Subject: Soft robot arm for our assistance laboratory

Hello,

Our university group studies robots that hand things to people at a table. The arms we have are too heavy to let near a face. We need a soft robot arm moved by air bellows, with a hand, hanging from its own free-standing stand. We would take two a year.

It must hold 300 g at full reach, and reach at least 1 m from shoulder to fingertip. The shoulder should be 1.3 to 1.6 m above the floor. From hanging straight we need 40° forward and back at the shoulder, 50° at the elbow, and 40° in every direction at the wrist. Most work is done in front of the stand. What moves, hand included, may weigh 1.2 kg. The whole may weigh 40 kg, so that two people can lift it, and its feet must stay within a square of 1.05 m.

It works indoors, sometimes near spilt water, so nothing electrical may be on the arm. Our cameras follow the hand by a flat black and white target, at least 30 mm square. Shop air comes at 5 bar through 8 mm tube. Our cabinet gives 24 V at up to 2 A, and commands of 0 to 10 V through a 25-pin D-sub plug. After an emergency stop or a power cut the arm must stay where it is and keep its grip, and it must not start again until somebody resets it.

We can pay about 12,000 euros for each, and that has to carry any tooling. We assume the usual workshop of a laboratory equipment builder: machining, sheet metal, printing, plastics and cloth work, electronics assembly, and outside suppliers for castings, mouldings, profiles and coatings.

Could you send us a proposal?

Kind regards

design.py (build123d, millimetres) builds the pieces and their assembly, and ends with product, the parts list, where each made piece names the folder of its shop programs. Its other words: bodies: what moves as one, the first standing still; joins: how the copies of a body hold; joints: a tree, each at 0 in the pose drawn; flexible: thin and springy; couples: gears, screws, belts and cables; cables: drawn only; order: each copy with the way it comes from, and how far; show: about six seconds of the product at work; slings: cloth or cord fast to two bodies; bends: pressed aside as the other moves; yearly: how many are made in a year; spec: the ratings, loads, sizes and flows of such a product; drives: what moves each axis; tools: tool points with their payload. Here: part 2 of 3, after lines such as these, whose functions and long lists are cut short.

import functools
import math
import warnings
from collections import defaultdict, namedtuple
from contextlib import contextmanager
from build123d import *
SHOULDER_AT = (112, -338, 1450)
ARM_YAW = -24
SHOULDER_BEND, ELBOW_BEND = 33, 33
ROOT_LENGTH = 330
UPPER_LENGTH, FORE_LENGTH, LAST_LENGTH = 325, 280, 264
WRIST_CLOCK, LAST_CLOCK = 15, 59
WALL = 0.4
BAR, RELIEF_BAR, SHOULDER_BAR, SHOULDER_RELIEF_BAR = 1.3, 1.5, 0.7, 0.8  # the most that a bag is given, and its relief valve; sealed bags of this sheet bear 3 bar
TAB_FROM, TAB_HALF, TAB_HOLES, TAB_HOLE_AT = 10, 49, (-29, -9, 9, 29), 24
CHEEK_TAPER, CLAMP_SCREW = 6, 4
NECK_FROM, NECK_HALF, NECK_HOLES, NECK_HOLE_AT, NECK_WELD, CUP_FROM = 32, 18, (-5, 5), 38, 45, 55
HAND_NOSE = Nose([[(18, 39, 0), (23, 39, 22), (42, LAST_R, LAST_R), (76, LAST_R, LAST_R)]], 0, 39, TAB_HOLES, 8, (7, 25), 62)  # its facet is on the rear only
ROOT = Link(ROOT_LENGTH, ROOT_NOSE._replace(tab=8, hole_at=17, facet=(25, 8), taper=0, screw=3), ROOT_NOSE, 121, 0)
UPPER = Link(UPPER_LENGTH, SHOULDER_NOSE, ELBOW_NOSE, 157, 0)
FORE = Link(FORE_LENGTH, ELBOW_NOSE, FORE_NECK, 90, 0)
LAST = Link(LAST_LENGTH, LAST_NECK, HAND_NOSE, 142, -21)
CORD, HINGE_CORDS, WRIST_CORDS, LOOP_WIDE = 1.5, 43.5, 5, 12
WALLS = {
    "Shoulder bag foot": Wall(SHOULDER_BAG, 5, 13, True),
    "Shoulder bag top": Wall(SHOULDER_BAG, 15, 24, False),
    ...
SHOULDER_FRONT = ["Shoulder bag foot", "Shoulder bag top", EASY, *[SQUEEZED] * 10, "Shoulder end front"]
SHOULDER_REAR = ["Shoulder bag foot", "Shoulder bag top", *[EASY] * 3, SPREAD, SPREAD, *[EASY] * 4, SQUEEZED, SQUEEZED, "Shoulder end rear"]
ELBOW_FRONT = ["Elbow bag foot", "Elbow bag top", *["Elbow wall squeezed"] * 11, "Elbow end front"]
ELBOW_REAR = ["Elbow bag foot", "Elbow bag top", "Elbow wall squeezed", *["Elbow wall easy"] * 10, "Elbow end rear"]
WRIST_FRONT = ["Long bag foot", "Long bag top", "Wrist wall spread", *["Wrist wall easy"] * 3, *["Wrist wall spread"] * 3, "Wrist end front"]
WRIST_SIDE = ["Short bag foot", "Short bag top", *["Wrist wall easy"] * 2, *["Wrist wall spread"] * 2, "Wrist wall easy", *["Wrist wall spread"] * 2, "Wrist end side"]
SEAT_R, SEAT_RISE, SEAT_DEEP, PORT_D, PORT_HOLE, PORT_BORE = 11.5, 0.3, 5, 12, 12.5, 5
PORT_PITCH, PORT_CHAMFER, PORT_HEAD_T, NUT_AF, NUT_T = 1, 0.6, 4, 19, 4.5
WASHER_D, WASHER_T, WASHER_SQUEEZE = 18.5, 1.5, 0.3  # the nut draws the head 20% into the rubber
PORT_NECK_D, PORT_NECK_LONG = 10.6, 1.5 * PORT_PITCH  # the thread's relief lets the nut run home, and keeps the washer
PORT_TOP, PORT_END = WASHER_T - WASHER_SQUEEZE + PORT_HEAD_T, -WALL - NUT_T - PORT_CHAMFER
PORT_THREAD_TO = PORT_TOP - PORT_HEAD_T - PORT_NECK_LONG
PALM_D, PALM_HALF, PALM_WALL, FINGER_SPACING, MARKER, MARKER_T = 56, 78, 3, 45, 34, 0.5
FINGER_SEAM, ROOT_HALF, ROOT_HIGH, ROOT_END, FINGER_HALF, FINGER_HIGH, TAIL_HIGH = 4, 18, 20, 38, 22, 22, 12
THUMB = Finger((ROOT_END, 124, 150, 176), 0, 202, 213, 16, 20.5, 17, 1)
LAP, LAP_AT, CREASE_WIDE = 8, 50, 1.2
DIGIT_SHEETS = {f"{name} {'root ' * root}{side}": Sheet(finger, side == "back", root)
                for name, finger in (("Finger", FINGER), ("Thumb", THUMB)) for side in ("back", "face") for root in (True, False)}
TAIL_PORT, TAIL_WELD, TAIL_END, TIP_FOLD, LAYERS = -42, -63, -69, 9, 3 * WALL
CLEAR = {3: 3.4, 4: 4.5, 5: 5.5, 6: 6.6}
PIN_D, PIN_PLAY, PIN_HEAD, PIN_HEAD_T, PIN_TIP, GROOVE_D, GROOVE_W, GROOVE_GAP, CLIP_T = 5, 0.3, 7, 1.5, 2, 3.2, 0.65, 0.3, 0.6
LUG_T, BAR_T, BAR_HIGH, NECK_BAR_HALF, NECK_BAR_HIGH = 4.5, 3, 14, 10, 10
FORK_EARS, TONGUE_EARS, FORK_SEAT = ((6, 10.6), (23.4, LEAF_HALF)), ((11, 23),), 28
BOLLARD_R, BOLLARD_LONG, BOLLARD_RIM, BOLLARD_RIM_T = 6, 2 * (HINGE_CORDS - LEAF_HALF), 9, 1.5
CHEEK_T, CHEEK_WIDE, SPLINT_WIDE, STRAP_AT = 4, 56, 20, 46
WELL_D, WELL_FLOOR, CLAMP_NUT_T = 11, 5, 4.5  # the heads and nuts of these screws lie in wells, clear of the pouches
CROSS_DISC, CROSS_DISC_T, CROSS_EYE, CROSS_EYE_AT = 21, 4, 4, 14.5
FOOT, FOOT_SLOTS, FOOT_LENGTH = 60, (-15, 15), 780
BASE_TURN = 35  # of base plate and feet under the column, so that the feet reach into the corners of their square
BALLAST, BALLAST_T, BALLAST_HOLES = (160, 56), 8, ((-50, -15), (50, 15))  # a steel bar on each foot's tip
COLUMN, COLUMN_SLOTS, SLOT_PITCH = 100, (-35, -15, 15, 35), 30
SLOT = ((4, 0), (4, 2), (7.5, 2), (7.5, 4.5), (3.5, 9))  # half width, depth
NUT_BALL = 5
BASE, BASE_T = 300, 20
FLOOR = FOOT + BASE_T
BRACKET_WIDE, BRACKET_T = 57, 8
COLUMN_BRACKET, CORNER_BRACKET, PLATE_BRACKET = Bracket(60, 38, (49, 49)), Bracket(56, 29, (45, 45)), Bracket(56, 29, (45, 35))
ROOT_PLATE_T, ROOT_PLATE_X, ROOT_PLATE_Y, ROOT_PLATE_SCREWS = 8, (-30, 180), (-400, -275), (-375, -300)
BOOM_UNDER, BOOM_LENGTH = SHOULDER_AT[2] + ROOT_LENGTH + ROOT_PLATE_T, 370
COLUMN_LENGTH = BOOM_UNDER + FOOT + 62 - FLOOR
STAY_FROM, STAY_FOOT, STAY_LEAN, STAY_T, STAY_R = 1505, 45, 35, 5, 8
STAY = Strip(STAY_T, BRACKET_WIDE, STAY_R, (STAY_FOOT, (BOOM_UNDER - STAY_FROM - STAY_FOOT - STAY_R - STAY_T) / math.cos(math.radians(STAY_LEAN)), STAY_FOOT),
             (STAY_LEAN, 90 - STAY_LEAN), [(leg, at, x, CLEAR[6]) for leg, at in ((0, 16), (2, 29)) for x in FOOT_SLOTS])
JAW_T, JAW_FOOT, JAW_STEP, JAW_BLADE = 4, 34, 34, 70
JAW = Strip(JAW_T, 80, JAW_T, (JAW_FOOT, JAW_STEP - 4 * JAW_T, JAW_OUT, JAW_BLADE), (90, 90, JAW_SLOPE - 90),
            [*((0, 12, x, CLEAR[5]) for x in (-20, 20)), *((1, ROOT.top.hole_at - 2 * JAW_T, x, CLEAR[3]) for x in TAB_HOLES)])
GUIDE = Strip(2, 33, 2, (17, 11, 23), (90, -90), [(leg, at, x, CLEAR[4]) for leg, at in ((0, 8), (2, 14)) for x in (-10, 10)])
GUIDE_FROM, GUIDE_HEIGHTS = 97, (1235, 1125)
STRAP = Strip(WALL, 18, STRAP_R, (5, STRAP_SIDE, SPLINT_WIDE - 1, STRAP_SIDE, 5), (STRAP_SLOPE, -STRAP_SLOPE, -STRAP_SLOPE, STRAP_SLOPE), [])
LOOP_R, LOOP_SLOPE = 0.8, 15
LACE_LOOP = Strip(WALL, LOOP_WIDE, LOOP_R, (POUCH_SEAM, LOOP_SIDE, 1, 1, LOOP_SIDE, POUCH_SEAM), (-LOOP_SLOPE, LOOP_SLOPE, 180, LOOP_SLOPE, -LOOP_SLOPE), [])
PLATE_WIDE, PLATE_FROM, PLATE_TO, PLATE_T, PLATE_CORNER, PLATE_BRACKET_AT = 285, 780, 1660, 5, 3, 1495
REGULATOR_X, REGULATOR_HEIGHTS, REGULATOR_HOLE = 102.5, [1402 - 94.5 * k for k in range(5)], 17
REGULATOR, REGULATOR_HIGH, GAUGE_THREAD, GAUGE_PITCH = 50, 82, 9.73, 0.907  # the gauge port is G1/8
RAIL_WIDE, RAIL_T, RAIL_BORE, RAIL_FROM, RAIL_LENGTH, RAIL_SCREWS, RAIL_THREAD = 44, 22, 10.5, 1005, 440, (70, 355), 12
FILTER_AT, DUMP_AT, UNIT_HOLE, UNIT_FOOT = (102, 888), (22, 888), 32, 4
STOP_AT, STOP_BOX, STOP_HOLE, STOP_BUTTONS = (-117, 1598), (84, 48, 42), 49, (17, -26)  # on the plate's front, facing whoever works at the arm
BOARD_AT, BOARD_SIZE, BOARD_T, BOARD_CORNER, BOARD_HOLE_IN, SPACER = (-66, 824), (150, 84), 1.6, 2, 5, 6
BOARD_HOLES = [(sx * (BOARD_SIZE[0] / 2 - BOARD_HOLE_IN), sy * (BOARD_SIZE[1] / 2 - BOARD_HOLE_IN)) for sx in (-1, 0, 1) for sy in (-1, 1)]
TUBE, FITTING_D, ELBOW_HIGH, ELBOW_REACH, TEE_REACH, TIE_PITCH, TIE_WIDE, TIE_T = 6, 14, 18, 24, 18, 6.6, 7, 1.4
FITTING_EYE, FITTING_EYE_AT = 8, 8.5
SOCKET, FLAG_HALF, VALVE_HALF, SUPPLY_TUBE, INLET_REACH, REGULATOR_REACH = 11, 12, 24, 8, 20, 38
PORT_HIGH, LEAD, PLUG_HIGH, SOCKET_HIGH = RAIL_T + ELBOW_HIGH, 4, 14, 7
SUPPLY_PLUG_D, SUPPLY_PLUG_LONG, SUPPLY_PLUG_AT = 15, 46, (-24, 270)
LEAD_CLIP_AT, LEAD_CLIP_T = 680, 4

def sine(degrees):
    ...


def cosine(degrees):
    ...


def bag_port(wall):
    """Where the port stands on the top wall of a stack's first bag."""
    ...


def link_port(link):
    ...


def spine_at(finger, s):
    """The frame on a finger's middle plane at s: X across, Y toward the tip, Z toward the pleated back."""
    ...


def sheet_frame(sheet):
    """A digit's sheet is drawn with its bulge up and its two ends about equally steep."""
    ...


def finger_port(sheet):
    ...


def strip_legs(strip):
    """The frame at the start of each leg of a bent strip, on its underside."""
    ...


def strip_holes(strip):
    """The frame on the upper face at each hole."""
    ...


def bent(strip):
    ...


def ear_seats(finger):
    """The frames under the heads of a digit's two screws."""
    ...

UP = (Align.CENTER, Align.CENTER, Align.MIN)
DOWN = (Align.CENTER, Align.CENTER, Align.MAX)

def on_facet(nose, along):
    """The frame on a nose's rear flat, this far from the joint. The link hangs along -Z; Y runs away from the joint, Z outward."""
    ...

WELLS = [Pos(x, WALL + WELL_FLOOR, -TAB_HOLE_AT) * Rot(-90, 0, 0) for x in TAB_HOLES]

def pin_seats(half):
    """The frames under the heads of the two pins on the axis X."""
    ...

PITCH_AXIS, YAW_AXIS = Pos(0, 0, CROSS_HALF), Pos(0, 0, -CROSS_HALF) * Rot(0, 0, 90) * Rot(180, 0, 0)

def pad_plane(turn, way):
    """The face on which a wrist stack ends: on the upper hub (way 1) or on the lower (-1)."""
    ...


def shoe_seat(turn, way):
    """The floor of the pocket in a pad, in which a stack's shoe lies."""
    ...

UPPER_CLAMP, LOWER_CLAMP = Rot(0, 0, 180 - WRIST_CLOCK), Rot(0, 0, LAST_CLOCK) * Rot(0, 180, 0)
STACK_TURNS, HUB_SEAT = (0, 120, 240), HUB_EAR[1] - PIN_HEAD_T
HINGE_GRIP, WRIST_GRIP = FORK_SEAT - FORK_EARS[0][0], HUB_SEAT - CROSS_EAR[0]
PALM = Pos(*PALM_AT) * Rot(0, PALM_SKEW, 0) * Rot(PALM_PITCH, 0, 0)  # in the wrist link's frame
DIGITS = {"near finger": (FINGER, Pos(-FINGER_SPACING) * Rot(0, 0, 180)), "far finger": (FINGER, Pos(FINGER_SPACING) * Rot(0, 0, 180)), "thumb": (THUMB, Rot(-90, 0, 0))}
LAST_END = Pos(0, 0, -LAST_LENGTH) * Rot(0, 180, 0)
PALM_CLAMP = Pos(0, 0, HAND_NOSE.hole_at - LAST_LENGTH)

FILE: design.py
MARKER_WINDOW = [(MARKER / 6 * x, MARKER / 6 * y) for x, y in ((-2, -2), (-1, -2), (-1, 0), (1, 0), (1, -1), (0, -1), (0, -2), (2, -2), (2, 1), (-2, 1))]


def make_marker():
    """The target that the cameras read: the white palm shows through its window."""
    with BuildPart() as marker:
        with BuildSketch():
            Rectangle(MARKER, MARKER)
            Polygon(*MARKER_WINDOW, align=None, mode=Mode.SUBTRACT)
        extrude(amount=MARKER_T)
    return marker.part


def make_port():
    """Z = 0 is the bag's outer face. M12 x 1 outside, M5 through."""
    with BuildPart() as port:
        with Locations((0, 0, PORT_END)):
            Cylinder(PORT_D / 2, PORT_THREAD_TO - PORT_END, align=UP)
        chamfer(port.edges().filter_by(GeomType.CIRCLE).sort_by(Axis.Z)[0], PORT_CHAMFER)
        with Locations((0, 0, PORT_THREAD_TO)):
            Cylinder(PORT_NECK_D / 2, PORT_NECK_LONG, align=UP)
        with BuildSketch(Plane.XY.offset(PORT_TOP)):
            RegularPolygon(NUT_AF / 2, 6, major_radius=False)
        extrude(amount=-PORT_HEAD_T)
        Cylinder(PORT_BORE / 2, 4 * PORT_TOP, mode=Mode.SUBTRACT)
    return port.part


def make_port_nut():
    """It lies inside the bag, and can be held through the empty cloth"""
    with BuildPart() as nut:
        with BuildSketch():
            RegularPolygon(NUT_AF / 2, 6, major_radius=False)
            Circle(PORT_D / 2, mode=Mode.SUBTRACT)
        extrude(amount=NUT_T)
    return nut.part


def make_port_washer():
    with BuildPart() as washer:
        with BuildSketch():
            Circle(WASHER_D / 2)
            Circle(PORT_NECK_D / 2, mode=Mode.SUBTRACT)
        extrude(amount=WASHER_T)
    return washer.part


# ==== The stand

def all_round(points):
    """Points for one side of a square section, repeated for the four."""
    return [(x * c - y * s, x * s + y * c) for c, s in ((1, 0), (0, 1), (-1, 0), (0, -1)) for x, y in points]


def profile_section(size, slots):
    """The outline of a slotted profile, and its hollow."""
    half, deep = size / 2, SLOT[-1][1] + 2
    side = [(1 - half, -half)]
    for x in slots:
        side += [(x - w, d - half) for w, d in SLOT] + [(x + w, d - half) for w, d in SLOT[::-1]]
    gap, core = SLOT_PITCH / 2 - SLOT[2][0] - 2, half - deep
    hollow = [(-core, -core), (-gap - 4, -core), (-gap, -core - 4.5), (-gap, 2.5 - half), (gap, 2.5 - half), (gap, -core - 4.5), (gap + 4, -core)]
    return all_round([*side, (half - 1, -half)]), all_round(hollow)


def profile(size, slots, length):
    outer, hollow = profile_section(size, slots)
    with BuildPart() as bar:
        with BuildSketch():
            Polygon(*outer, align=None)
            Polygon(*hollow, align=None, mode=Mode.SUBTRACT)
        extrude(amount=length)
    return bar.part


def make_foot():
    return profile(FOOT, FOOT_SLOTS, FOOT_LENGTH)


def make_column():
    return profile(COLUMN, COLUMN_SLOTS, COLUMN_LENGTH)


def make_boom():
    return profile(FOOT, FOOT_SLOTS, BOOM_LENGTH)


def bracket_section(bracket):
    """Two legs along X and Y with a web between them, and the hollow behind the web: a bore, or a room with two ribs in its corner."""
    leg, web, t = bracket.leg, bracket.web, BRACKET_T
    outer = [(0, 0), (leg, 0), (leg, t - 2), (leg - 2, t), (web, t), (t, web), (t, leg - 2), (t - 2, leg), (0, leg)]
    if bracket == COLUMN_BRACKET:
        return outer, [(15 + 4.5 * cosine(30 * k), 15 + 4.5 * sine(30 * k)) for k in range(12)]
    side = [(10, 6), (14.5, 10.5), (16.5, 8.5), (12, 4), (web - 2, 4)]
    return outer, [*side, *((y, x) for x, y in side[::-1])]


def bracket_screws(bracket):
    """Frames under the four screw heads: the first two on the X leg."""
    return [*(Plane((bracket.holes[0], BRACKET_T, z), x_dir=(1, 0, 0), z_dir=(0, 1, 0)).location for z in FOOT_SLOTS),
            *(Plane((BRACKET_T, bracket.holes[1], z), x_dir=(0, 1, 0), z_dir=(1, 0, 0)).location for z in FOOT_SLOTS)]


def angle_bracket(bracket):
    outer, hollow = bracket_section(bracket)
    with BuildPart() as part:
        with BuildSketch():
            Polygon(*outer, align=None)
            Polygon(*hollow, align=None, mode=Mode.SUBTRACT)
        extrude(amount=BRACKET_WIDE / 2, both=True)
        with Locations(*bracket_screws(bracket)):
            Cylinder(CLEAR[6] / 2, BRACKET_T, align=DOWN, mode=Mode.SUBTRACT)
    return part.part


def make_column_bracket():
    return angle_bracket(COLUMN_BRACKET)


def make_corner_bracket():
    return angle_bracket(CORNER_BRACKET)


def make_plate_bracket():
    return angle_bracket(PLATE_BRACKET)


def plate(x_span, y_span, thick, corner, holes):
    """A flat plate with holes (x, y, diameter)."""
    with BuildPart() as part:
        with BuildSketch():
            with Locations((sum(x_span) / 2, sum(y_span) / 2)):
                RectangleRounded(x_span[1] - x_span[0], y_span[1] - y_span[0], corner)
            for x, y, d in holes:
                with Locations((x, y)):
                    Circle(d / 2, mode=Mode.SUBTRACT)
        extrude(amount=thick)
    return part.part


# The column's brackets stand square to the column, those under the plate square to the feet
BASE_TAPPED = [(*tuple((Rot(0, 0, turn) * Pos(*hole)).position)[:2], 6)
               for turn, y in ((-BASE_TURN, COLUMN / 2 + COLUMN_BRACKET.holes[0]), (0, BASE / 2 - FOOT - CORNER_BRACKET.holes[0]))
               for hole in all_round([(x, y) for x in FOOT_SLOTS])]


def make_base_plate():
    return plate((-BASE / 2, BASE / 2), (-BASE / 2, BASE / 2), BASE_T, 1, BASE_TAPPED)


def make_ballast_bar():
    long, wide = BALLAST
    return plate((-long / 2, long / 2), (-wide / 2, wide / 2), BALLAST_T, 2, [(*hole, CLEAR[6]) for hole in BALLAST_HOLES])


def make_boom_stay():
    return bent(STAY)


def make_root_jaw():
    return bent(JAW)


def make_tube_guide():
    return bent(GUIDE)


ROOT_FRAME = Pos(*SHOULDER_AT) * Rot(0, 0, ARM_YAW) * Pos(0, 0, ROOT_LENGTH)
JAWS = [ROOT_FRAME * Rot(0, 0, turn) * Pos(0, -JAW_FOOT - 2 * JAW_T - WALL) * Rot(0, 0, 90) * Rot(180, 0, 0) for turn in (0, 180)]
ROOT_PLATE_HOLES = [*((x, y, CLEAR[6]) for x in FOOT_SLOTS for y in ROOT_PLATE_SCREWS),
                    *((*tuple((jaw * hole).position)[:2], CLEAR[5]) for jaw in JAWS for hole in strip_holes(JAW)[:2])]


def make_root_plate():
    return plate(ROOT_PLATE_X, ROOT_PLATE_Y, ROOT_PLATE_T, 8, ROOT_PLATE_HOLES)


def on_back(x, z):
    """A frame on the valve plate's back: Y up, Z away from the column."""
    return Plane((x, COLUMN / 2 + PLATE_T, z), x_dir=(-1, 0, 0), z_dir=(0, 1, 0)).location


def on_plate(frames, d):
    return [(frame.position.X, frame.position.Z, d) for frame in frames]


REGULATORS = [on_back(side * REGULATOR_X, z) * Rot(0, 0, 90 + 90 * side) for side in (-1, 1) for z in REGULATOR_HEIGHTS]
REGULATOR_FEET = [Pos(sx * REGULATOR_HOLE, sy * REGULATOR_HOLE) for sx in (-1, 1) for sy in (-1, 1)]
REGULATOR_HEADS = [on_back(side * (REGULATOR_X + k * REGULATOR_HOLE), z + k * REGULATOR_HOLE) * Pos(0, 0, -PLATE_T) * Rot(180, 0, 0) for side in (-1, 1) for z in REGULATOR_HEIGHTS for k in (-1, 1)]
GAUGE_PORT = Pos(0, REGULATOR / 2, PORT_HIGH) * Rot(-90, 0, 0)
UNIT_FEET = [Pos(side * UNIT_HOLE) for side in (-1, 1)]
STOP = Plane((STOP_AT[0], COLUMN / 2, STOP_AT[1]), x_dir=(0, 0, 1), z_dir=(0, -1, 0)).location
STOP_FEET = [Pos(side * STOP_HOLE) for side in (-1, 1)]
UNITS = {"Filter regulator": (on_back(*FILTER_AT), UNIT_FEET), "Dump valve": (on_back(*DUMP_AT), UNIT_FEET), "Stop button": (STOP, STOP_FEET)}
GUIDES = [Plane((side * GUIDE_FROM, COLUMN / 2, z), x_dir=(-side, 0, 0), z_dir=(0, -1, 0)).location for side in (-1, 1) for z in GUIDE_HEIGHTS]
PLATE_BRACKETS = [Plane((side * COLUMN / 2, COLUMN / 2, PLATE_BRACKET_AT), x_dir=(side, 0, 0), z_dir=(0, 0, -side)).location for side in (-1, 1)]
RAIL_HEADS = [on_back(x, RAIL_FROM + z) * Pos(0, 0, RAIL_T) for z in RAIL_SCREWS for x in FOOT_SLOTS]
PLATE_CLEAR = on_plate(REGULATOR_HEADS, CLEAR[4]) + on_plate([*RAIL_HEADS, *(frame * head for frame in PLATE_BRACKETS for head in bracket_screws(PLATE_BRACKET)[:2])], CLEAR[6])
PLATE_TAPPED = [*on_plate([frame * hole for frame in GUIDES for hole in strip_holes(GUIDE)[:2]], 4),
                *on_plate([place * foot for place, feet in UNITS.values() for foot in feet], 4),
                *on_plate([on_back(*BOARD_AT) * Pos(*hole) for hole in BOARD_HOLES], 3)]


def make_valve_plate():
    return plate((-PLATE_WIDE / 2, PLATE_WIDE / 2), (PLATE_FROM, PLATE_TO), PLATE_T, PLATE_CORNER, PLATE_CLEAR + PLATE_TAPPED)


def make_supply_rail():
    """Along Z, with M12 x 1.5 in each end and an M5 port for each pair of regulators"""
    with BuildPart() as rail:
        with BuildSketch():
            Rectangle(RAIL_WIDE, RAIL_T)
            Circle(RAIL_BORE / 2, mode=Mode.SUBTRACT)
        extrude(amount=RAIL_LENGTH)
        with Locations((0, 0, 0), (0, 0, RAIL_LENGTH)):
            Cylinder(RAIL_THREAD / 2, 2 * RAIL_THREAD, mode=Mode.SUBTRACT)
        with Locations(*[Plane((0, 0, z - RAIL_FROM), z_dir=(0, 1, 0)) for z in REGULATOR_HEIGHTS]):
            Cylinder(PORT_BORE / 2, RAIL_T, align=UP, mode=Mode.SUBTRACT)
        with Locations(*[Plane((x, 0, z), z_dir=(0, 1, 0)) for x in FOOT_SLOTS for z in RAIL_SCREWS]):
            Cylinder(CLEAR[6] / 2, RAIL_T, mode=Mode.SUBTRACT)
    return rail.part


def make_interface_board():
    return plate((-BOARD_SIZE[0] / 2, BOARD_SIZE[0] / 2), (-BOARD_SIZE[1] / 2, BOARD_SIZE[1] / 2), BOARD_T, BOARD_CORNER, [(*hole, 3.2) for hole in BOARD_HOLES])


# ==== Bought parts

def turned(*points):
    with BuildPart() as part:
        with BuildSketch(Plane.XZ):
            Polygon(*points, align=None)
        revolve(axis=Axis.Z)
    return part.part


def screw(d, length, head, key):
    """head: its outline from the bearing face to the top."""
    with BuildPart() as part:
        add(turned((0, -length), (d / 2, -length), (d / 2, 0), *head, (0, head[-1][1])))
        with BuildSketch(Plane.XY.offset(head[-1][1])):
            RegularPolygon(key / 2, 6, major_radius=False)
        extrude(amount=-0.55 * head[-1][1], mode=Mode.SUBTRACT)
    return part.part


def cap_screw(d, length):
    r = {5: 4.25, 6: 5}[d]
    return screw(d, length, [(r, 0), (r, 0.9 * d), (r - 0.1 * d, d)], d - 1)


def button_screw(d, length):
    return screw(d, length, [(0.95 * d, 0), (0.95 * d, 0.08 * d), (0.8 * d, 0.3 * d), (0.42 * d, 0.55 * d)], {3: 2, 4: 2.5}[d])


def make_digit_screw():
    """Pan head, 2.9 x 9.5; it cuts its own thread."""
    return screw(2.9, 9.5, [(2.75, 0), (2.75, 1.4), (1.8, 2.4)], 2)


def nut(d, across, high):
    with BuildPart() as part:
        with BuildSketch():
            RegularPolygon(across / 2, 6, major_radius=False)
            Circle(d / 2, mode=Mode.SUBTRACT)
        extrude(amount=high)
    return part.part


def make_clamp_screw():
    """Button head with a collar, ISO 7380-2 M4x16."""
    return screw(CLAMP_SCREW, 16, [(4.7, 0), (4.7, 0.8), (3.6, 0.8), (1.7, 2.2)], 2.5)


def make_clamp_nut():
    """With a smooth flange, DIN 6923 M4."""
    with BuildPart() as part:
        add(nut(CLAMP_SCREW, 7, CLAMP_NUT_T))
        add(turned((CLAMP_SCREW / 2, 0), (5, 0), (5, 0.8), (CLAMP_SCREW / 2, 2)))
    return part.part


def sleeve(bore, outside, z0, z1):
    return turned((bore / 2, z0), (outside / 2, z0), (outside / 2, z1), (bore / 2, z1))


def make_slot_nut():
    """For 8 mm slots along X; Z = 0 is the profile's face. Its sprung ball presses on the slot's floor, so that it stays where it is slid."""
    with BuildPart() as part:
        with BuildSketch(Plane.YZ.offset(-6)):
            side = [(3.8, -0.5), (3.8, -2), (7.1, -2), (7.1, -4.4), (4.8, -7)]
            Polygon(*side, *[(-y, z) for y, z in side[::-1]], align=None)
        extrude(amount=17)
        Cylinder(3, 20, mode=Mode.SUBTRACT)
        with Locations((7, 0, NUT_BALL / 2 - SLOT[-1][1])):
            Sphere(NUT_BALL / 2)
    return part.part


def make_clip():
    with BuildPart() as clip:
        with BuildSketch():
            Circle(3.5)
            Circle(GROOVE_D / 2, mode=Mode.SUBTRACT)
            Polygon((0, -1.35), (4, -1.8), (4, 1.8), (0, 1.35), align=None, mode=Mode.SUBTRACT)
        extrude(amount=CLIP_T)
    return clip.part


def fitting(ways, reach, stem=0):
    """A push-in fitting with a socket along each way from its centre. It stands on a stem of that height with an M5 thread, or has an eye in each corner."""
    r, centre = FITTING_D / 2, (0, 0, stem)
    socket = turned((0, 0), (r - 2.2, 0), (r - 0.7, reach - 13), (r, reach - 12), (r, reach - 3), (r - 1.6, reach - 3), (r - 1.6, reach - 1.2), (r - 0.4, reach - 1.2), (r - 0.4, reach), (0, reach))
    with BuildPart() as part:
        with Locations(centre):
            Sphere(r - 0.2, rotation=(90, 0, 0))
        with Locations(*[Plane(centre, z_dir=way) for way in ways]):
            add(socket)
        if stem:
            add(nut(2, 11, 3))
            Cylinder(r - 1.8, stem, align=UP)
            Cylinder(PORT_BORE / 2, 4, align=DOWN)
            if len(ways) == 1:  # the rib under an elbow's socket
                with Locations((FITTING_EYE_AT, 0, stem)):
                    Box(4, 3, FITTING_EYE_AT + 2, align=DOWN)
            with Locations((0, 0, -4)):
                Cylinder(1.3, stem + 4.5, align=UP, mode=Mode.SUBTRACT)
        else:
            with BuildSketch(Plane.XZ):
                with Locations(*[(FITTING_EYE_AT, FITTING_EYE_AT * z) for _, _, z in ways if z]):
                    Circle(FITTING_EYE / 2)
                    Circle(CLEAR[3] / 2, mode=Mode.SUBTRACT)
            extrude(amount=2.5, both=True)
        for k, way in enumerate(ways):
            with Locations(Plane(centre, z_dir=way).offset(-2.4)):
                Cylinder(2 - 0.2 * k, reach, align=UP, mode=Mode.SUBTRACT)
            with Locations(Plane(centre, z_dir=way).offset(reach)):
                Cylinder(TUBE / 2, SOCKET, align=DOWN, mode=Mode.SUBTRACT)
    return part.part


RIGHT, LEFT, AHEAD = (1, 0, 0), (-1, 0, 0), (0, 1, 0)


def make_elbow():
    return fitting([RIGHT], ELBOW_REACH, stem=ELBOW_HIGH)


def make_tee():
    return fitting([(0, 0, 1), (0, 0, -1), RIGHT], TEE_REACH)


def make_union_elbow():
    return fitting([(0, 0, 1), RIGHT], ELBOW_REACH)


def make_rail_tee():
    return fitting([RIGHT, LEFT], TEE_REACH, stem=ELBOW_HIGH)


THUMB_CROSS_HIGH = -TAIL_PORT - LAYERS / 2 - TAIL_HIGH - PORT_TOP


def make_thumb_cross():
    return fitting([RIGHT, LEFT, (0, 0, 1)], TEE_REACH, stem=THUMB_CROSS_HIGH)


def make_rail_inlet():
    return turned((3, -8), (6, -8), (6, 0), (8.5, 0), (8.5, 8), (7, 8), (7, INLET_REACH), (SUPPLY_TUBE / 2, INLET_REACH), (SUPPLY_TUBE / 2, 6), (3, 6))


def make_rail_plug():
    return screw(RAIL_THREAD, 8, [(8.5, 0), (8.5, 3)], 6)


def make_inline_valve():
    """A push-in socket at each end."""
    end = [(7.5, 10), (6, 10), (6, VALVE_HALF), (TUBE / 2, VALVE_HALF), (TUBE / 2, VALVE_HALF - SOCKET), (2, VALVE_HALF - SOCKET)]
    return turned(*end, *[(r, -z) for r, z in end[::-1]])


def make_relief_valve():
    with BuildPart() as valve:
        with Locations(Plane.YZ.offset(5)):
            Cylinder(5.5, 26, align=UP)
        add(make_inline_valve())
    return valve.part


def make_regulator():
    """Its outlet points along X, its inlet the other way, the outlet's gauge port along Y, and its plug stands on top."""
    with BuildPart() as unit:
        with BuildSketch():
            RectangleRounded(REGULATOR, REGULATOR, 3)
        extrude(amount=REGULATOR_HIGH)
        with Locations(Plane((0, 0, PORT_HIGH), z_dir=RIGHT)):
            Cylinder(7, 2 * REGULATOR_REACH)
        with Locations(*[Plane((side * REGULATOR_REACH, 0, PORT_HIGH), z_dir=(side, 0, 0)) for side in (-1, 1)]):
            Cylinder(TUBE / 2, SOCKET, align=DOWN, mode=Mode.SUBTRACT)
        with Locations((0, 0, REGULATOR_HIGH)):
            Cylinder(7, PLUG_HIGH, align=UP)
        with Locations(*REGULATOR_FEET):
            Cylinder(2, 8, align=UP, mode=Mode.SUBTRACT)
        with Locations(GAUGE_PORT):
            Cylinder(GAUGE_THREAD / 2, 8, align=DOWN, mode=Mode.SUBTRACT)
    return unit.part


def make_safety_valve():
    """On a G1/8 thread; pulling its knob empties the line"""
    with BuildPart() as valve:
        add(turned((0, -6), (GAUGE_THREAD / 2, -6), (GAUGE_THREAD / 2, 0), (6, 0), (6, 18), (1.5, 18), (1.5, 21), (5, 21), (5, 24), (0, 24)))
        add(nut(2, 14, 6))
    return valve.part


def unit_foot(hole):
    return plate((-hole - 6, hole + 6), (-12, 12), UNIT_FOOT, 3, [(side * hole, 0, CLEAR[4]) for side in (-1, 1)])


UNIT_PORT_HIGH, UNIT_PORT_REACH = 24, 26


def air_unit(*bodies):
    """A valve body on its foot, with an 8 mm socket at each side; bodies: (way, diameter, length) from its middle."""
    with BuildPart() as unit:
        add(unit_foot(UNIT_HOLE))
        Box(40, 36, 42, align=UP)
        for way, d, length in ((RIGHT, 15, UNIT_PORT_REACH), (LEFT, 15, UNIT_PORT_REACH), *bodies):
            with Locations(Plane((0, 0, UNIT_PORT_HIGH), z_dir=way)):
                Cylinder(d / 2, length, align=UP)
        with Locations(Plane((0, 0, UNIT_PORT_HIGH), z_dir=RIGHT)):
            Cylinder(SUPPLY_TUBE / 2, 2 * UNIT_PORT_REACH, mode=Mode.SUBTRACT)
    return unit.part


def make_filter_regulator():
    return air_unit((AHEAD, 28, 58), ((0, -1, 0), 34, 95), ((0, 0, 1), 30, 32))


def make_dump_valve():
    return air_unit(((0, 0, 1), 28, 56), ((0, -1, 0), 12, 36))


def make_stop_button():
    """A box with the mushroom that stops the arm and the button that resets the stop"""
    with BuildPart() as unit:
        add(unit_foot(STOP_HOLE))
        Box(*STOP_BOX, align=UP)
        with Locations((STOP_BUTTONS[0], 0, STOP_BOX[2])):
            add(turned((0, 0), (11, 0), (11, 12), (19, 14), (19, 20), (14, 24), (0, 24)))
        with Locations((STOP_BUTTONS[1], 0, STOP_BOX[2])):
            add(turned((0, 0), (14, 0), (14, 9), (11, 9), (11, 8), (0, 8)))
    return unit.part


def make_supply_plug():
    """M12 round plug (IEC 61076-2-101); its lead enters at Z = 0"""
    r, end = SUPPLY_PLUG_D / 2, SUPPLY_PLUG_LONG
    return turned((0, 0), (LEAD / 2 + 1, 0), (r - 1, 14), (r - 1, end - 18), (r, end - 18), (r, end - 8), (6, end - 8), (6, end), (4.5, end), (4.5, end - 7), (0, end - 7))


def make_lead_clip():
    """A P-clip round the supply lead, which runs along Y; Z = 0 is the column's face."""
    reach = SUPPLY_PLUG_AT[0] - COLUMN_SLOTS[0]
    with BuildPart() as clip:
        with BuildSketch(Plane.XZ):
            with Locations((reach / 2 - 3, LEAD_CLIP_T / 2)):
                Rectangle(reach + 6, LEAD_CLIP_T)
            with Locations((reach, LEAD_CLIP_T)):
                Circle(LEAD_CLIP_T)
                Circle(LEAD / 2, mode=Mode.SUBTRACT)
        extrude(amount=6, both=True)
        Cylinder(CLEAR[6] / 2, 4 * LEAD_CLIP_T, mode=Mode.SUBTRACT)
    return clip.part


def make_boom_tie():
    """A cable tie round the boom, along Z, and the row of tubes on it."""
    with BuildPart() as tie:
        with BuildSketch():
            with Locations((0, TUBE / 2)):
                RectangleRounded(FOOT + 2 * TIE_T, FOOT + TUBE + 2 * TIE_T, 1 + TIE_T)
                RectangleRounded(FOOT, FOOT + TUBE, 1, mode=Mode.SUBTRACT)
        extrude(amount=TIE_WIDE / 2, both=True)
    return tie.part


def tie_holes(count):
    return [(k - (count - 1) / 2) * TIE_PITCH for k in range(count)]


def tube_tie(count, eye=True):
    """A ladder tie round a row of tubes along X; what is left of it makes an eye at one end."""
    with BuildPart() as tie:
        with BuildSketch():
            for grow, mode in ((TIE_T, Mode.ADD), (0, Mode.SUBTRACT)):
                with Locations(*[(x, 0) for x in tie_holes(count)]):
                    Circle(TUBE / 2 + grow, mode=mode)
                if eye:
                    with Locations((tie_holes(count)[-1] + 8.4, 0)):
                        Circle(4 + grow, mode=mode)
        extrude(amount=TIE_WIDE / 2, both=True)
    return tie.part


def make_cord_toggle():
    with BuildPart() as toggle:
        Box(8, 7, 8)
        Box(22, 5, 4)
        Cylinder(CORD / 2, 8, mode=Mode.SUBTRACT)
    return toggle.part


def make_flag():
    """A strip of tape folded round a tube along Z."""
    with BuildPart() as flag:
        with BuildSketch():
            Circle(TUBE / 2 + 0.3)
            Rectangle(18, 0.5, align=(Align.MIN, Align.CENTER))
            Circle(TUBE / 2, mode=Mode.SUBTRACT)
        extrude(amount=FLAG_HALF, both=True)
    return flag.part


# ==== Where each copy stands, what it moves with, and when it is put

AT, BODIES, ORDER = defaultdict(list), defaultdict(list, stand=[]), []
JOINS, JOINTS, DRIVES, COUPLES, SLINGS, BENDS, CABLES, FLOWS = [], [], [], [], [], [], [], {}
BENCHES = [ORDER]
ABOVE, BELOW, BEFORE = (0, 0, 1), (0, 0, -1), (0, -1, 0)
FLIP = Rot(0, 180, 0)


def point(frame, at=(0, 0, 0)):
    return list((frame * Pos(*at)).position)


def heading(frame, way):
    return list((Vector(point(frame, way)) - frame.position).normalized())


def step(copy, frame, way, travel):
    BENCHES[-1].append({"put": [copy], "from": heading(frame, way), "travel": travel} if any("put" in done for done in BENCHES[-1]) else {"put": [copy]})


def put(name, place, body="stand", way=ABOVE, travel=25):
    """Adds a copy, which comes along a way given in its own frame."""
    AT[name].append(place)
    copy = f"{name}-{len(AT[name])}"
    BODIES[body].append(copy)
    step(copy, place, way, travel)
    return copy


@contextmanager
def group(name, frame, way, travel):
    """What is put within is built aside, and then comes as one."""
    BENCHES.append([])
    yield
    ORDER.append({"group": name, "steps": BENCHES.pop()})
    step("@" + name, frame, way, travel)


# ---- Routes of tubes, cords and leads: lists of [body, point, direction]

def aimed(at, along, toward=RIGHT):
    """A frame with Z along a tube, and X as near a given way as it can be."""
    z = Vector(along).normalized()
    return Plane(at, x_dir=Vector(toward) - z * z.dot(Vector(toward)), z_dir=z).location


def via(body, at, along, frame=Location()):
    return [[body, point(frame, at), heading(frame, along)]]


def through(body, frame, half, across=0):
    return [*via(body, (across, 0, -half), ABOVE, frame), *via(body, (across, 0, half), ABOVE, frame)]


def out_of(body, frame, way, reach):
    """From the floor of a socket to its mouth."""
    return [[body, point(frame, Vector(way) * length), heading(frame, way)] for length in (reach - SOCKET + 0.5, reach + 1)]


def backward(route):
    return [[body, at, [-c for c in along]] for body, at, along in route[::-1]]


def lay(*routes, d=TUBE, finish="clear"):
    CABLES.append({"d": d, "finish": finish, "through": [spot for route in routes for spot in route]})


def on_tube(name, frame, body, how):
    """A tie, flag or toggle that goes on a tube or cord where it lies."""
    copy = put(name, frame, body)
    BENCHES[-1][-1] = {"put": [copy], "in_place": how}
    return copy


# ---- The stand
QUARTERS = [Rot(0, 0, 90 * k) for k in range(4)]
FOOT_TURNS = [Rot(0, 0, BASE_TURN + 90 * k) for k in range(4)]
INNER = BASE / 2 - FOOT
FOOT_CORNERS = [turn * Pos(INNER, -BASE / 2, FOOT / 2) * Rot(0, 0, 180) for turn in FOOT_TURNS]
UNDER_CORNERS = [turn * Plane((0, -INNER, FOOT), x_dir=AHEAD, z_dir=LEFT).location for turn in FOOT_TURNS]
BALLAST_BARS = [turn * Pos(INNER - FOOT_LENGTH + BALLAST[0] / 2, -INNER - FOOT / 2, FOOT) for turn in FOOT_TURNS]
BALLAST_HEADS = [bar * Pos(*hole, BALLAST_T) for bar in BALLAST_BARS for hole in BALLAST_HOLES]
COLUMN_CORNERS = [turn * Plane((0, -COLUMN / 2, FLOOR), x_dir=BEFORE, z_dir=LEFT).location for turn in QUARTERS]
BOOM_CORNERS = [Plane((0, -COLUMN / 2, z), x_dir=BEFORE, z_dir=way).location for z, way in ((BOOM_UNDER, RIGHT), (BOOM_UNDER + FOOT, LEFT))]
STAY_FRAME = Plane((0, -COLUMN / 2, STAY_FROM), x_dir=ABOVE, z_dir=BEFORE).location
STAY_HEADS = [STAY_FRAME * hole for hole in strip_holes(STAY)]
LEAD_CLIP = Plane((COLUMN_SLOTS[0], COLUMN / 2, LEAD_CLIP_AT), x_dir=RIGHT, z_dir=AHEAD).location
LEAD_CLIP_HEAD = LEAD_CLIP * Pos(0, 0, LEAD_CLIP_T)
ROOT_PLATE_HEADS = [Pos(x, y, BOOM_UNDER - ROOT_PLATE_T) * FLIP for x in FOOT_SLOTS for y in ROOT_PLATE_SCREWS]
BRACKETS = ((CORNER_BRACKET, FOOT_CORNERS + UNDER_CORNERS + BOOM_CORNERS), (COLUMN_BRACKET, COLUMN_CORNERS), (PLATE_BRACKET, PLATE_BRACKETS))
# Where the M6 screws enter what they hold to
SEATS = [head * Pos(0, 0, -grip) for grip, heads in ((STAY_T, STAY_HEADS), (BALLAST_T, BALLAST_HEADS), (ROOT_PLATE_T, ROOT_PLATE_HEADS), (RAIL_T + PLATE_T, RAIL_HEADS), (LEAD_CLIP_T, [LEAD_CLIP_HEAD]),
         (BRACKET_T, [corner * head for bracket, corners in BRACKETS for corner in corners for head in bracket_screws(bracket)])) for head in heads]


def put_profile(name, place, size, length, way, travel):
    """A profile, with a nut slid in from its far end for every screw that meets one of its slots."""
    with group(f"{name.lower()} {len(AT[name]) + 1} with nuts", place, way, travel):
        put(name, place)
        for seat in sorted((place.inverse() * seat for seat in SEATS), key=lambda seat: round(seat.position.Z)):
            x, y, z = seat.position
            if abs(max(abs(x), abs(y)) - size / 2) < 0.01 and 0 < z < length:
                put("Slot nut", place * Plane(seat.position, x_dir=ABOVE, z_dir=Plane(seat).z_dir).location, way=RIGHT, travel=round(length - z) + 10)


def put_brackets(name, bracket, corners):
    for corner in corners:
        put(name, corner, way=(1, 1, 0), travel=15)
        for head in bracket_screws(bracket):
            put("Frame screw", corner * head, travel=18)


def put_stand():
    with group("base", Location(), ABOVE, 100):
        put("Base plate", Pos(0, 0, FOOT) * Rot(0, 0, BASE_TURN))
        for turn in FOOT_TURNS:
            put_profile("Foot", turn * Pos(INNER, -INNER - FOOT / 2, FOOT / 2) * Rot(0, -90, 0), FOOT, FOOT_LENGTH, LEFT, 70)
        put_brackets("Corner bracket", CORNER_BRACKET, FOOT_CORNERS + UNDER_CORNERS)
        for bar in BALLAST_BARS:
            put("Ballast bar", bar)
        for head in BALLAST_HEADS:
            put("Frame screw", head, travel=18)
    put_profile("Column", Pos(0, 0, FLOOR), COLUMN, COLUMN_LENGTH, ABOVE, 30)
    put_brackets("Column bracket", COLUMN_BRACKET, COLUMN_CORNERS)
    put_profile("Boom", Pos(0, -COLUMN / 2, BOOM_UNDER + FOOT / 2) * Rot(90, 0, 0), FOOT, BOOM_LENGTH, ABOVE, 30)
    put_brackets("Corner bracket", CORNER_BRACKET, BOOM_CORNERS)
    put("Boom stay", STAY_FRAME, way=(-1, 0, 1))
    for head in STAY_HEADS:
        put("Stay screw", head, travel=14)


# The ten lines from left to right: five from the regulators on each side of the column
LINES = ("shoulder front", "links", "wrist front", "open", "curl", "shoulder rear", "wrist right", "wrist left", "elbow rear", "elbow front")
BOARD = on_back(*BOARD_AT) * Pos(0, 0, SPACER)
RAIL = Pos(0, COLUMN / 2 + PLATE_T + RAIL_T / 2, RAIL_FROM)

RAIL_TEES = [on_back(0, z) * Pos(0, 0, RAIL_T) for z in REGULATOR_HEIGHTS]


def put_valves():
    with group("valve plate", Location(), AHEAD, 30):
        put("Valve plate", Plane((0, COLUMN / 2 + PLATE_T, 0), x_dir=RIGHT, z_dir=BEFORE).location)
        for place, line in zip(REGULATORS, LINES[:5] + LINES[:4:-1]):
            put("Regulator", place)
            put("Shoulder safety valve" if line.startswith("shoulder") else "Safety valve", place * GAUGE_PORT, travel=8)
        for head in REGULATOR_HEADS:
            put("Regulator screw", head, travel=12)
        for guide in GUIDES:
            put("Tube guide", guide)
            for hole in strip_holes(GUIDE)[:2]:
                put("Guide screw", guide * hole, travel=8)
        for name, (place, feet) in UNITS.items():
            put(name, place)
            for foot in feet:
                put("Unit screw", place * foot * Pos(0, 0, UNIT_FOOT), travel=10)
        for hole in BOARD_HOLES:
            put("Board spacer", BOARD * Pos(*hole, -SPACER))
        put("Interface board", BOARD)
        for hole in BOARD_HOLES:
            put("Long M3 screw", BOARD * Pos(*hole, BOARD_T), travel=14)
        for corner in PLATE_BRACKETS:
            put("Plate bracket", corner, way=AHEAD, travel=15)
            for head in bracket_screws(PLATE_BRACKET)[:2]:
                put("Plate screw", corner * head, travel=22)
                put("Plate nut", corner * head * Pos(0, 0, -BRACKET_T - PLATE_T) * FLIP, travel=10)
    for corner in PLATE_BRACKETS:  # they straddle the column, and carry the plate while the rail goes on
        for head in bracket_screws(PLATE_BRACKET)[2:]:
            put("Frame screw", corner * head, travel=18)
    with group("supply rail", RAIL, AHEAD, 30):
        put("Supply rail", RAIL)
        put("Rail inlet", RAIL * FLIP, travel=10)
        put("Rail plug", RAIL * Pos(0, 0, RAIL_LENGTH), travel=10)
        for place in RAIL_TEES:
            put("Rail tee", place, travel=6)
    for head in RAIL_HEADS:
        put("Rail screw", head, travel=37)


# ---- The arm
SHOULDER = ROOT_FRAME * Pos(0, 0, -ROOT_LENGTH)
UPPER_FRAME = SHOULDER * Rot(-SHOULDER_BEND, 0, 0)
ELBOW = UPPER_FRAME * Pos(0, 0, -UPPER_LENGTH)
FORE_FRAME = ELBOW * Rot(-ELBOW_BEND, 0, 0)
WRIST = FORE_FRAME * Pos(0, 0, -FORE_LENGTH) * Rot(0, 0, WRIST_CLOCK)
LAST_FRAME = WRIST * Rot(0, 0, LAST_CLOCK)
HAND = LAST_FRAME * PALM
PORTS = {}  # name: the body, and the frame on the port's outer end
WRIST_POUCHES = []  # the free ones, each with its share of the wrist's turn

# A stack gives pressure x contact area x lever, and less as it spreads. At full pressure and the end of its range, that is 9 N m at the shoulder,
# 6 at the elbow and 3.5 at the wrist. A squeezed stack could give more, so the controller limits its pressure by the angle.
# A link begins to wrinkle at pi/2 x pressure x radius cubed, and folds at 1.6 times that. The root link wrinkles at 13 N m (9.7 at its flats), and upper arm and
# forearm at 8, of which weight and payload take 5.5 beyond the shoulder's cheeks. The wrist hubs hold their links out to the full radius, and bear 8 N m.
# A digit gives 0.9 N m either way. The three share two lines, so they close together, each until it meets the work.
# Range about the straight arm, angle as drawn, rated and peak N m, degrees a second
AXES = {"shoulder": ((-45, 45), SHOULDER_BEND, 8, 9.5, 45), "elbow": ((-60, 60), ELBOW_BEND, 5, 7, 60),
        "wrist pitch": ((-60, 60), 0, 3, 4.5, 90), "wrist yaw": ((-45, 45), 0, 3, 4, 90),
        "near finger": ((0, 90), 35, 0.6, 0.8, 90), "far finger": ((0, 90), 35, 0.6, 0.8, 90), "thumb": ((0, 45), 5, 0.6, 0.8, 60)}


def add_axis(name, frame, on, moves, by, **more):
    """by: the two ends of one stack, or the two sides of a digit's chamber. The opposed stacks drive the other way"""
    (low, high), drawn, rated, peak, speed = AXES[name]
    JOINTS.append({"name": name, "type": "hinge", "on": on, "moves": moves, "at": point(frame), "axis": heading(frame, LEFT), "range": [low - drawn, high - drawn]})
    DRIVES.append({"joint": name, "by": list(by), "rated": rated, "peak": peak, "speed": speed, **more})


def put_port(name, frame, body):
    """The nut comes from inside, before the bag is sealed."""
    put("Port washer", frame, body, ABOVE, 8)
    put("Port", frame, body, ABOVE, 12)
    put("Port nut", frame * Pos(0, 0, -WALL - NUT_T), body, BELOW, 25)
    PORTS[name] = body, frame * Pos(0, 0, PORT_TOP)


def put_link(name, link, frame, body, way, travel):
    front = frame * Rot(90, 0, 0)
    with group(name.lower(), frame, way, travel):
        sheets = [put(f"{name} front", front, body)]
        put_port(name.lower(), front * link_port(link).location, body)
        sheets.append(put(f"{name} rear", front * FLIP, body))
        if link is LAST:
            span = (strip_legs(STRAP)[-1] * Pos(STRAP.legs[-1])).position.X
            JOINS.append([put("Splint strap", frame * LAST_END * on_facet(HAND_NOSE, STRAP_AT) * Pos(-span / 2), body), sheets[1], "weld"])
    JOINS.append([*sheets, "weld"])


def put_holder(name, place, row, holes, thick, body, way, travel):
    """A printed piece with its knurled inserts, which are pressed in hot; row is the frame on the line of a tab's holes."""
    with group(f"{name.lower()} with inserts", place, way, travel):
        holder = put(name, place, body)
        for x in holes:
            JOINS.append([put("Insert", row * Pos(x, WALL + thick) * Rot(-90, 0, 0), body, travel=6), holder, "press"])
    return holder


def put_bar(name, row, holes, body):
    """The screws in the arm's inserts have a locking patch."""
    face = row * Pos(0, -WALL) * Rot(90, 0, 0)
    put(name, face, body, travel=40)
    for x in holes:
        put("Tab screw", face * Pos(x, 0, BAR_T), body, travel=40)


def put_clamp(name, place, body):
    """In front of the tab that a leaf holds, and bolted through both. The link's air pulls on the screws all the time, so heads and nuts have flanges."""
    front = place * Rot(0, 0, 180)
    clamp = put(name, front, body, AHEAD, 40)
    for near, far in zip(WELLS[::-1], WELLS):
        put("Clamp screw", front * near, body, travel=40)
        put("Clamp nut", place * far, body, travel=40)
    return clamp


def put_pins(name, axis, half, grip, body):
    for place in (axis * seat for seat in pin_seats(half)):
        pivot = put(name, place, body, travel=grip + 12)
        JOINS.append([put("Pin clip", place * Pos(0, 0, -grip - GROOVE_GAP - (GROOVE_W + CLIP_T) / 2) * Rot(0, 0, 90), body, LEFT, 12), pivot, "snap"])


def through_loop(body, loop):
    """The way through a lace loop, along the fan's X."""
    return through(body, loop * strip_legs(LACE_LOOP)[3] * Pos(0, 0, WALL + LOOP_R) * Rot(-90, 0, 0), LOOP_WIDE / 2)


def round_bollard(body, frame, loop, x):
    """One turn of a lace: from the far side of a fork's bollard, at x along it, out through a pouch's loop and back."""
    _, y, z = point(frame.inverse(), through_loop(body, loop)[0][1])
    spoke, r = frame * Rot(math.degrees(math.atan2(z, y)), 0, 0), BOLLARD_R + CORD / 2
    out, back, far = (via(body, (x, r, 0), ABOVE, spoke * Rot(turn, 0, 0)) for turn in (-80, 80, 180))
    return out + through_loop(body, loop) + back + far


def through_eyes(body, frame, loop):
    """One turn of a wrist stack's lace: up through one eye in the cross, out through a pouch's loop, and down through the other eye."""
    clear = (CROSS_DISC_T + CORD) / 2
    left, right = (through("wrist cross", frame * Pos(x, -CROSS_EYE_AT), clear) + via("wrist cross", (1.5 * x, -CROSS_DISC, clear), BEFORE, frame) for x in (-WRIST_CORDS, WRIST_CORDS))
    return left + through_loop(body, loop) + backward(right)


def put_stack(name, walls, frame, fold, joint, upper, lower, way, shoes=()):
    """A fan of pouches between two pads. fold: where their planes meet, with Y along the upper pad; upper, lower: (body, the copy that the fan ends on).

    The air would drive the fan away from the axis. Laces of braided cord hold it in; untie them, and it comes off. Each goes from every pouch's loop
    to the hinge and back, like spokes, so it has the same length at every angle and doesn't saw. No seam is pierced for them.
    At peak torque a loop takes 60 N at the shoulder, 40 at the elbow and 75 at the wrist: 3 N a mm of its two legs, where the links' walls bear 5."""
    count, pouch = len(walls) // 2, WALLS[walls[0]].pouch
    bodies = [upper[0], *(f"{name} pouch {k + 1}" for k in range(1, count - 1)), lower[0]]
    laced = range(1, count - 1) if shoes else range(count)
    chain, seams, loops, angle = [], [], {}, 0
    with group(f"{name} stack", frame, way, 160):
        for k, (first, second) in enumerate(zip(walls[::2], walls[1::2])):
            seams.append(fold * Rot(angle + WALLS[first].press, 0, 0))
            angle += WALLS[first].press + WALLS[second].press
            if k:
                chain += [put(first, seams[k] * FLIP, bodies[k], BELOW, 40), put(second, seams[k], bodies[k], ABOVE, 40)]
                SLINGS.append([chain[-2], *bodies[k - 1:k + 1]])
            else:
                top = put(second, seams[k], bodies[k])
                put_port(name, seams[k] * bag_port(WALLS[second]).location, bodies[k])
                chain += [put(first, seams[k] * FLIP, bodies[k], ABOVE, 40), top]
            for x in pouch.loops * (k in laced):
                loops[k, x] = seams[k] * Pos(x, pouch.near - WALL, -2 * WALL) * Rot(0, 0, -90)
                loop = put("Lace loop", loops[k, x], bodies[k], (0, x or 1, 0), pouch.width / 2 + LOOP_WIDE - abs(x))
                JOINS.extend([loop, wall, "weld"] for wall in chain[-2:])
        ends = [put("Stack shoe", shoe, body, BELOW, 10) for shoe, body in zip(shoes, (upper[0], lower[0]))]
    JOINS.extend([a, b, "weld"] for a, b in [*zip(chain, chain[1:]), *zip(ends, (chain[0], chain[-1]))])
    # Hook-and-loop patches only keep the ends of an empty fan on their pads; laces and shoes take the thrust
    JOINS.extend([end, pad, "glue"] for end, pad in zip((chain[0], chain[-1]), (upper[1], lower[1])))
    for k, body in enumerate(bodies[1:-1], 1):
        if joint == "wrist":
            WRIST_POUCHES.append((body, k / (count - 1)))
        else:  # a pouch swings on the laces, and its neighbours draw it along by its share of the turn
            COUPLES.append({"follows": body, "drive": joint, "ratio": k / (count - 1), "cable": True})
        # A free pouch has no bearing: it hangs on the laces between its neighbours
        JOINTS.append({"name": body, "on": "wrist cross" if joint == "wrist" else upper[0], "moves": body, "at": point(frame), "slack": True,
                       **({"type": "ball", "axis": heading(WRIST, BELOW)} if joint == "wrist" else {"type": "hinge", "axis": heading(SHOULDER, LEFT)})})
    for x in pouch.loops:
        turns = [through_eyes(bodies[k], frame, loops[k, x]) if shoes else round_bollard(bodies[k], frame, loops[k, x], x + CORD * (k - count // 2)) for k in laced]
        lay(turns[-1][-1:], *turns, d=CORD, finish="black plastic")
    FLOWS[name] = {"of": "air", "bar": SHOULDER_BAR if joint == "shoulder" else BAR, "bore": 2.5, "in": point(PORTS[name][1], (0, 0, -PORT_TOP)), "out": point(seams[-1], (0, WALLS[walls[-1]].pouch.air, 0))}
    return chain


def hinge_fold(walls, nose):
    """Where the planes of the two cheeks before a hinge meet, with Y along the upper one."""
    (high, slope), half = nose.facet, sum(WALLS[wall].press for wall in walls) / 2
    return Rot(90 + slope + half, 0, 0) * Pos(0, (high * cosine(slope) + CHEEK_T) / sine(half)) * Rot(-half, 0, 0)


def put_hinge(joint, frame, upper, lower, link_name, link, stacks, way):
    """The fork on the upper link's tab, the tongue on the lower's, a clamp before each, and a stack on the clamps and on the leaves."""
    places, kind = (frame * FLIP, frame * Rot(-AXES[joint][1], 0, 0)), joint.capitalize()
    fork = put(f"{kind} fork", places[0], upper, AHEAD)
    clamps = [put_clamp(f"{kind} clamp", places[0], upper)]
    tongue = put(f"{kind} tongue", places[1], lower, AHEAD)
    put_pins("Hinge pin", frame, FORK_SEAT, HINGE_GRIP, upper)
    put_link(link_name, link, places[1], lower, BEFORE, 60)
    clamps.append(put_clamp(f"{kind} clamp", places[1], lower))
    fans = [put_stack(f"{joint} {side}", walls, frame * turn, frame * turn * hinge_fold(walls, link.top), joint, (upper, pads[0]), (lower, pads[1]), way)
            for side, turn, walls, pads in zip(("front", "rear"), (Location(), Rot(0, 0, 180)), stacks, (clamps, (fork, tongue)))]
    add_axis(joint, frame, upper, lower, (fans[1][0], fans[1][-1]))


def put_root():
    with group("root", ROOT_FRAME, BELOW, 30):
        put_link("Root link", ROOT, ROOT_FRAME, "stand", BELOW, 30)
        for jaw in JAWS:
            put("Root jaw", jaw, way=LEFT, travel=45)
        for hole in strip_holes(JAW)[2:]:
            put("Jaw screw", JAWS[0] * hole, travel=18)
            put("Jaw nut", JAWS[0] * hole * Pos(0, 0, -2 * (JAW_T + WALL)) * FLIP, travel=8)
        put("Root plate", Pos(0, 0, BOOM_UNDER - ROOT_PLATE_T))
        for seat in (jaw * hole for jaw in JAWS for hole in strip_holes(JAW)[:2]):
            put("Root screw", seat * Pos(0, 0, -JAW_T - ROOT_PLATE_T) * FLIP, travel=22)
            put("Root nut", seat, travel=10)
    for head in ROOT_PLATE_HEADS:
        put("Frame screw", head, travel=18)


def put_wrist():
    rows = [WRIST * clamp * Pos(0, 0, NECK_HOLE_AT) for clamp in (UPPER_CLAMP, LOWER_CLAMP)]
    upper = put_holder("Upper hub", WRIST, rows[0], NECK_HOLES, LUG_T, "forearm", BELOW, 40)
    put_bar("Neck bar", rows[0], NECK_HOLES, "forearm")
    put("Wrist cross", WRIST, "wrist cross", BELOW)
    put_pins("Wrist pin", WRIST * PITCH_AXIS, HUB_SEAT, WRIST_GRIP, "forearm")
    lower = put_holder("Lower hub", WRIST, rows[1], NECK_HOLES, LUG_T, "hand", BELOW, 25)
    put_pins("Wrist pin", WRIST * YAW_AXIS, HUB_SEAT, WRIST_GRIP, "hand")
    put_link("Wrist link", LAST, LAST_FRAME, "hand", BELOW, 40)
    put_bar("Neck bar", rows[1], NECK_HOLES, "hand")
    fans = [put_stack(f"wrist {side}", walls, WRIST * Rot(0, 0, turn), WRIST * pad_plane(turn, 1).location, "wrist", ("forearm", upper), ("hand", lower), BEFORE,
                      [WRIST * shoe_seat(turn, way) for way in (1, -1)]) for side, walls, turn in zip(("front", "right", "left"), (WRIST_FRONT, WRIST_SIDE, WRIST_SIDE), STACK_TURNS)]
    add_axis("wrist pitch", WRIST * PITCH_AXIS, "forearm", "wrist cross", (fans[0][0], fans[0][-1]), **{"with": "wrist yaw"})
    add_axis("wrist yaw", WRIST * YAW_AXIS, "wrist cross", "hand", (fans[1][0], fans[1][-1]), **{"with": "wrist pitch"})
    BENDS.extend([wall, lower] for fan in fans for wall in fan[:-2])  # as a fan closes, the hub and its front pin press the soft inner edges aside
    BENDS.extend([BODIES[body][-1], lower] for body, _ in WRIST_POUCHES)  # and their loops
    BENDS.extend([wall, "Wrist pin-3"] for wall in fans[0][:-2])


def put_digit(name):
    """Its root lies in the palm, screwed on by the diaphragm's ears."""
    finger, place = DIGITS[name][0], HAND * DIGITS[name][1]
    sides = {"back": [], "face": []}
    with group(name, place, AHEAD, 110):
        hinge = put("Thumb diaphragm" if finger is THUMB else "Finger diaphragm", place * Pos(0, TAIL_END, -WALL / 2) * Rot(0, 0, 90), "hand")
        for side, sheets in sides.items():
            with group(f"{name} {side}", place, ABOVE if side == "back" else BELOW, 40):
                for piece, sheet in DIGIT_SHEETS.items():
                    if sheet.finger is finger and sheet.back == (side == "back"):
                        at = place * sheet_frame(sheet).inverse()
                        sheets.append(put(piece, at, "hand" if sheet.root else name))
                        if sheet.root:
                            put_port(f"{name} {side}", at * finger_port(sheet), "hand")
        fold = put("Tip fold", place * spine_at(finger, finger.tip - TIP_FOLD) * Pos(0, 0, -LAYERS / 2 - WALL) * Rot(0, 0, 90), name, RIGHT, 12)
    for seat in ear_seats(finger):
        put("Digit screw", place * seat, "hand", travel=40)
    for root, end in sides.values():
        JOINS.extend([[root, end, "weld"], [root, hinge, "weld"], [end, hinge, "weld"], [end, fold, "weld"]])
        SLINGS.append([root, "hand", name])
    add_axis(name, place * spine_at(finger, LAP_AT), "hand", name, (hinge, sides["back"][1]))
    JOINTS[-1]["flexes"] = hinge


def put_hand():
    palm = put_holder("Palm", HAND, LAST_FRAME * PALM_CLAMP, TAB_HOLES, LUG_T, "hand", AHEAD, 40)
    put_bar("Palm bar", LAST_FRAME * PALM_CLAMP, TAB_HOLES, "hand")
    for name in DIGITS:
        put_digit(name)
    JOINS.append([put("Marker", HAND * Pos(-PALM_HALF) * Rot(0, -90, 0), "hand"), palm, "glue"])


put_stand()
put_valves()
put_root()
put_hinge("shoulder", SHOULDER, "stand", "upper arm", "Upper arm", UPPER, (SHOULDER_FRONT, SHOULDER_REAR), LEFT)
put_hinge("elbow", ELBOW, "upper arm", "forearm", "Forearm", FORE, (ELBOW_FRONT, ELBOW_REAR), BEFORE)
put_wrist()
put_hand()


# ==== Tubes and leads

def elbow(port, turn, name="Elbow", flag=False):
    """Screws an elbow into a port, and gives the end of the route into it, with a flag if the tube carries one."""
    body, frame = PORTS[port][0], PORTS[port][1] * Rot(0, 0, turn)
    copy = put(name, frame, body, travel=6)
    if port == "far finger back":  # it comes in from behind, under the splint
        BENCHES[-1][-1] = {"put": [copy], "path": [list(Vector(point(frame, move)) - frame.position) for move in ((0, 0, 4.3), (0, -60, 0))]}
    centre = frame * Pos(0, 0, ELBOW_HIGH)
    route = out_of(body, centre, RIGHT, ELBOW_REACH)
    if flag:
        place = aimed(point(centre, (ELBOW_REACH + 2 * FLAG_HALF, 0, 0)), heading(centre, RIGHT), (0, 0, -1 if flag == "down" else 1))
        on_tube("Flag", place, body, "wound")
        route += through(body, place, FLAG_HALF + 1)
    return backward(route)


def tee(body, frame):
    """The routes into its run, out of its run and out of its branch."""
    put("Tee", frame, body, RIGHT, 10)
    return backward(out_of(body, frame, BELOW, TEE_REACH)), out_of(body, frame, ABOVE, TEE_REACH), out_of(body, frame, RIGHT, TEE_REACH)


# From each regulator round the plate's edge: (out from the column, y, z) and direction
LOOPS = ([((200, 45, 1415), (0, -9, 4)), ((130, 0, 1480), (-7, -2, 7))],
         [((172, 60, 1265), (0, -5, -8)), ((112, 26, 1193), (-9, 1, -1))],
         [((168, 55, 1200), (0, -8, -2)), ((105, 24, 1180), (-9, 1, 0))],
         [((168, 60, 1105), (0, -8, -3)), ((100, 26, 1080), (-9, 1, 0))],
         [((170, 55, 1030), (0, -9, 2)), ((100, 28, 1052), (-8, 2, 4))])
# The rear shoulder stack's line goes round the plate's left edge above the others, and over the boom's stay
TOP_LOOP = (((185, 90, 1446), ABOVE), ((140, 85, 1490), LEFT), ((-150, 85, 1490), LEFT), ((-210, 35, 1458), (0, -9, -2)), ((-135, -14, 1490), (7, -2, 6)),
            ((-95, -70, 1630), (3, -5, 8)), ((0, -110, 1705), (9, -3, 3)), ((100, -180, 1700), (5, -8, -3)))
LANE_FROM, LANE_PITCH, LANE_Y, RISER_Y, RISER_Z = 54, 6, (45, 38.5), -15, 1450
BOOM_LINES, BOOM_TOP, BOOM_TIES = [line for line in LINES if line != "shoulder rear"], BOOM_UNDER + FOOT, (-200, -410)
# The ties down the band: piece, body, place, direction, and the lines in it from left to right. They hold the tubes to each other, not to the arm.
# The band crosses the elbow just behind its axis, so that bending doesn't stretch it, and stands off the wrist in a bow.
TIES = (("Tie of eight", "stand", (168, -462, 1444), (1, 0, -9), ("links", "wrist front", "open", "curl", "wrist right", "wrist left", "elbow rear", "elbow front")),
        ("Tie of six", "upper arm", (166, -505, 1193), (-1, -4, -8), ("wrist front", "links", "open", "curl", "wrist right", "wrist left")),
        ("Tie of five", "forearm", (132, -575, 1150), (-5, -8, -3), ("links", "open", "curl", "wrist right", "wrist left")),
        ("Tie of three", "forearm", (63, -880, 1148), (-2, -7, -5), ("links", "open", "curl")),
        ("Tie of three", "hand", (42, -921, 1063), (-4, -2, -9), ("links", "open", "curl")),
        ("Tie of three", "hand", (34, -925, 1045), (-4, -2, -9), ("links", "open", "curl")))
# The bow between boom and band holds the slack that the joints' whole ranges take up: place, direction, spread
BAND_TOP = (((40, -610, 1790), (3, 0, -9), 1.2), ((115, -520, 1650), (5, 7, -6), 1.5), ((150, -476, 1545), (1, 1, -9), 1))
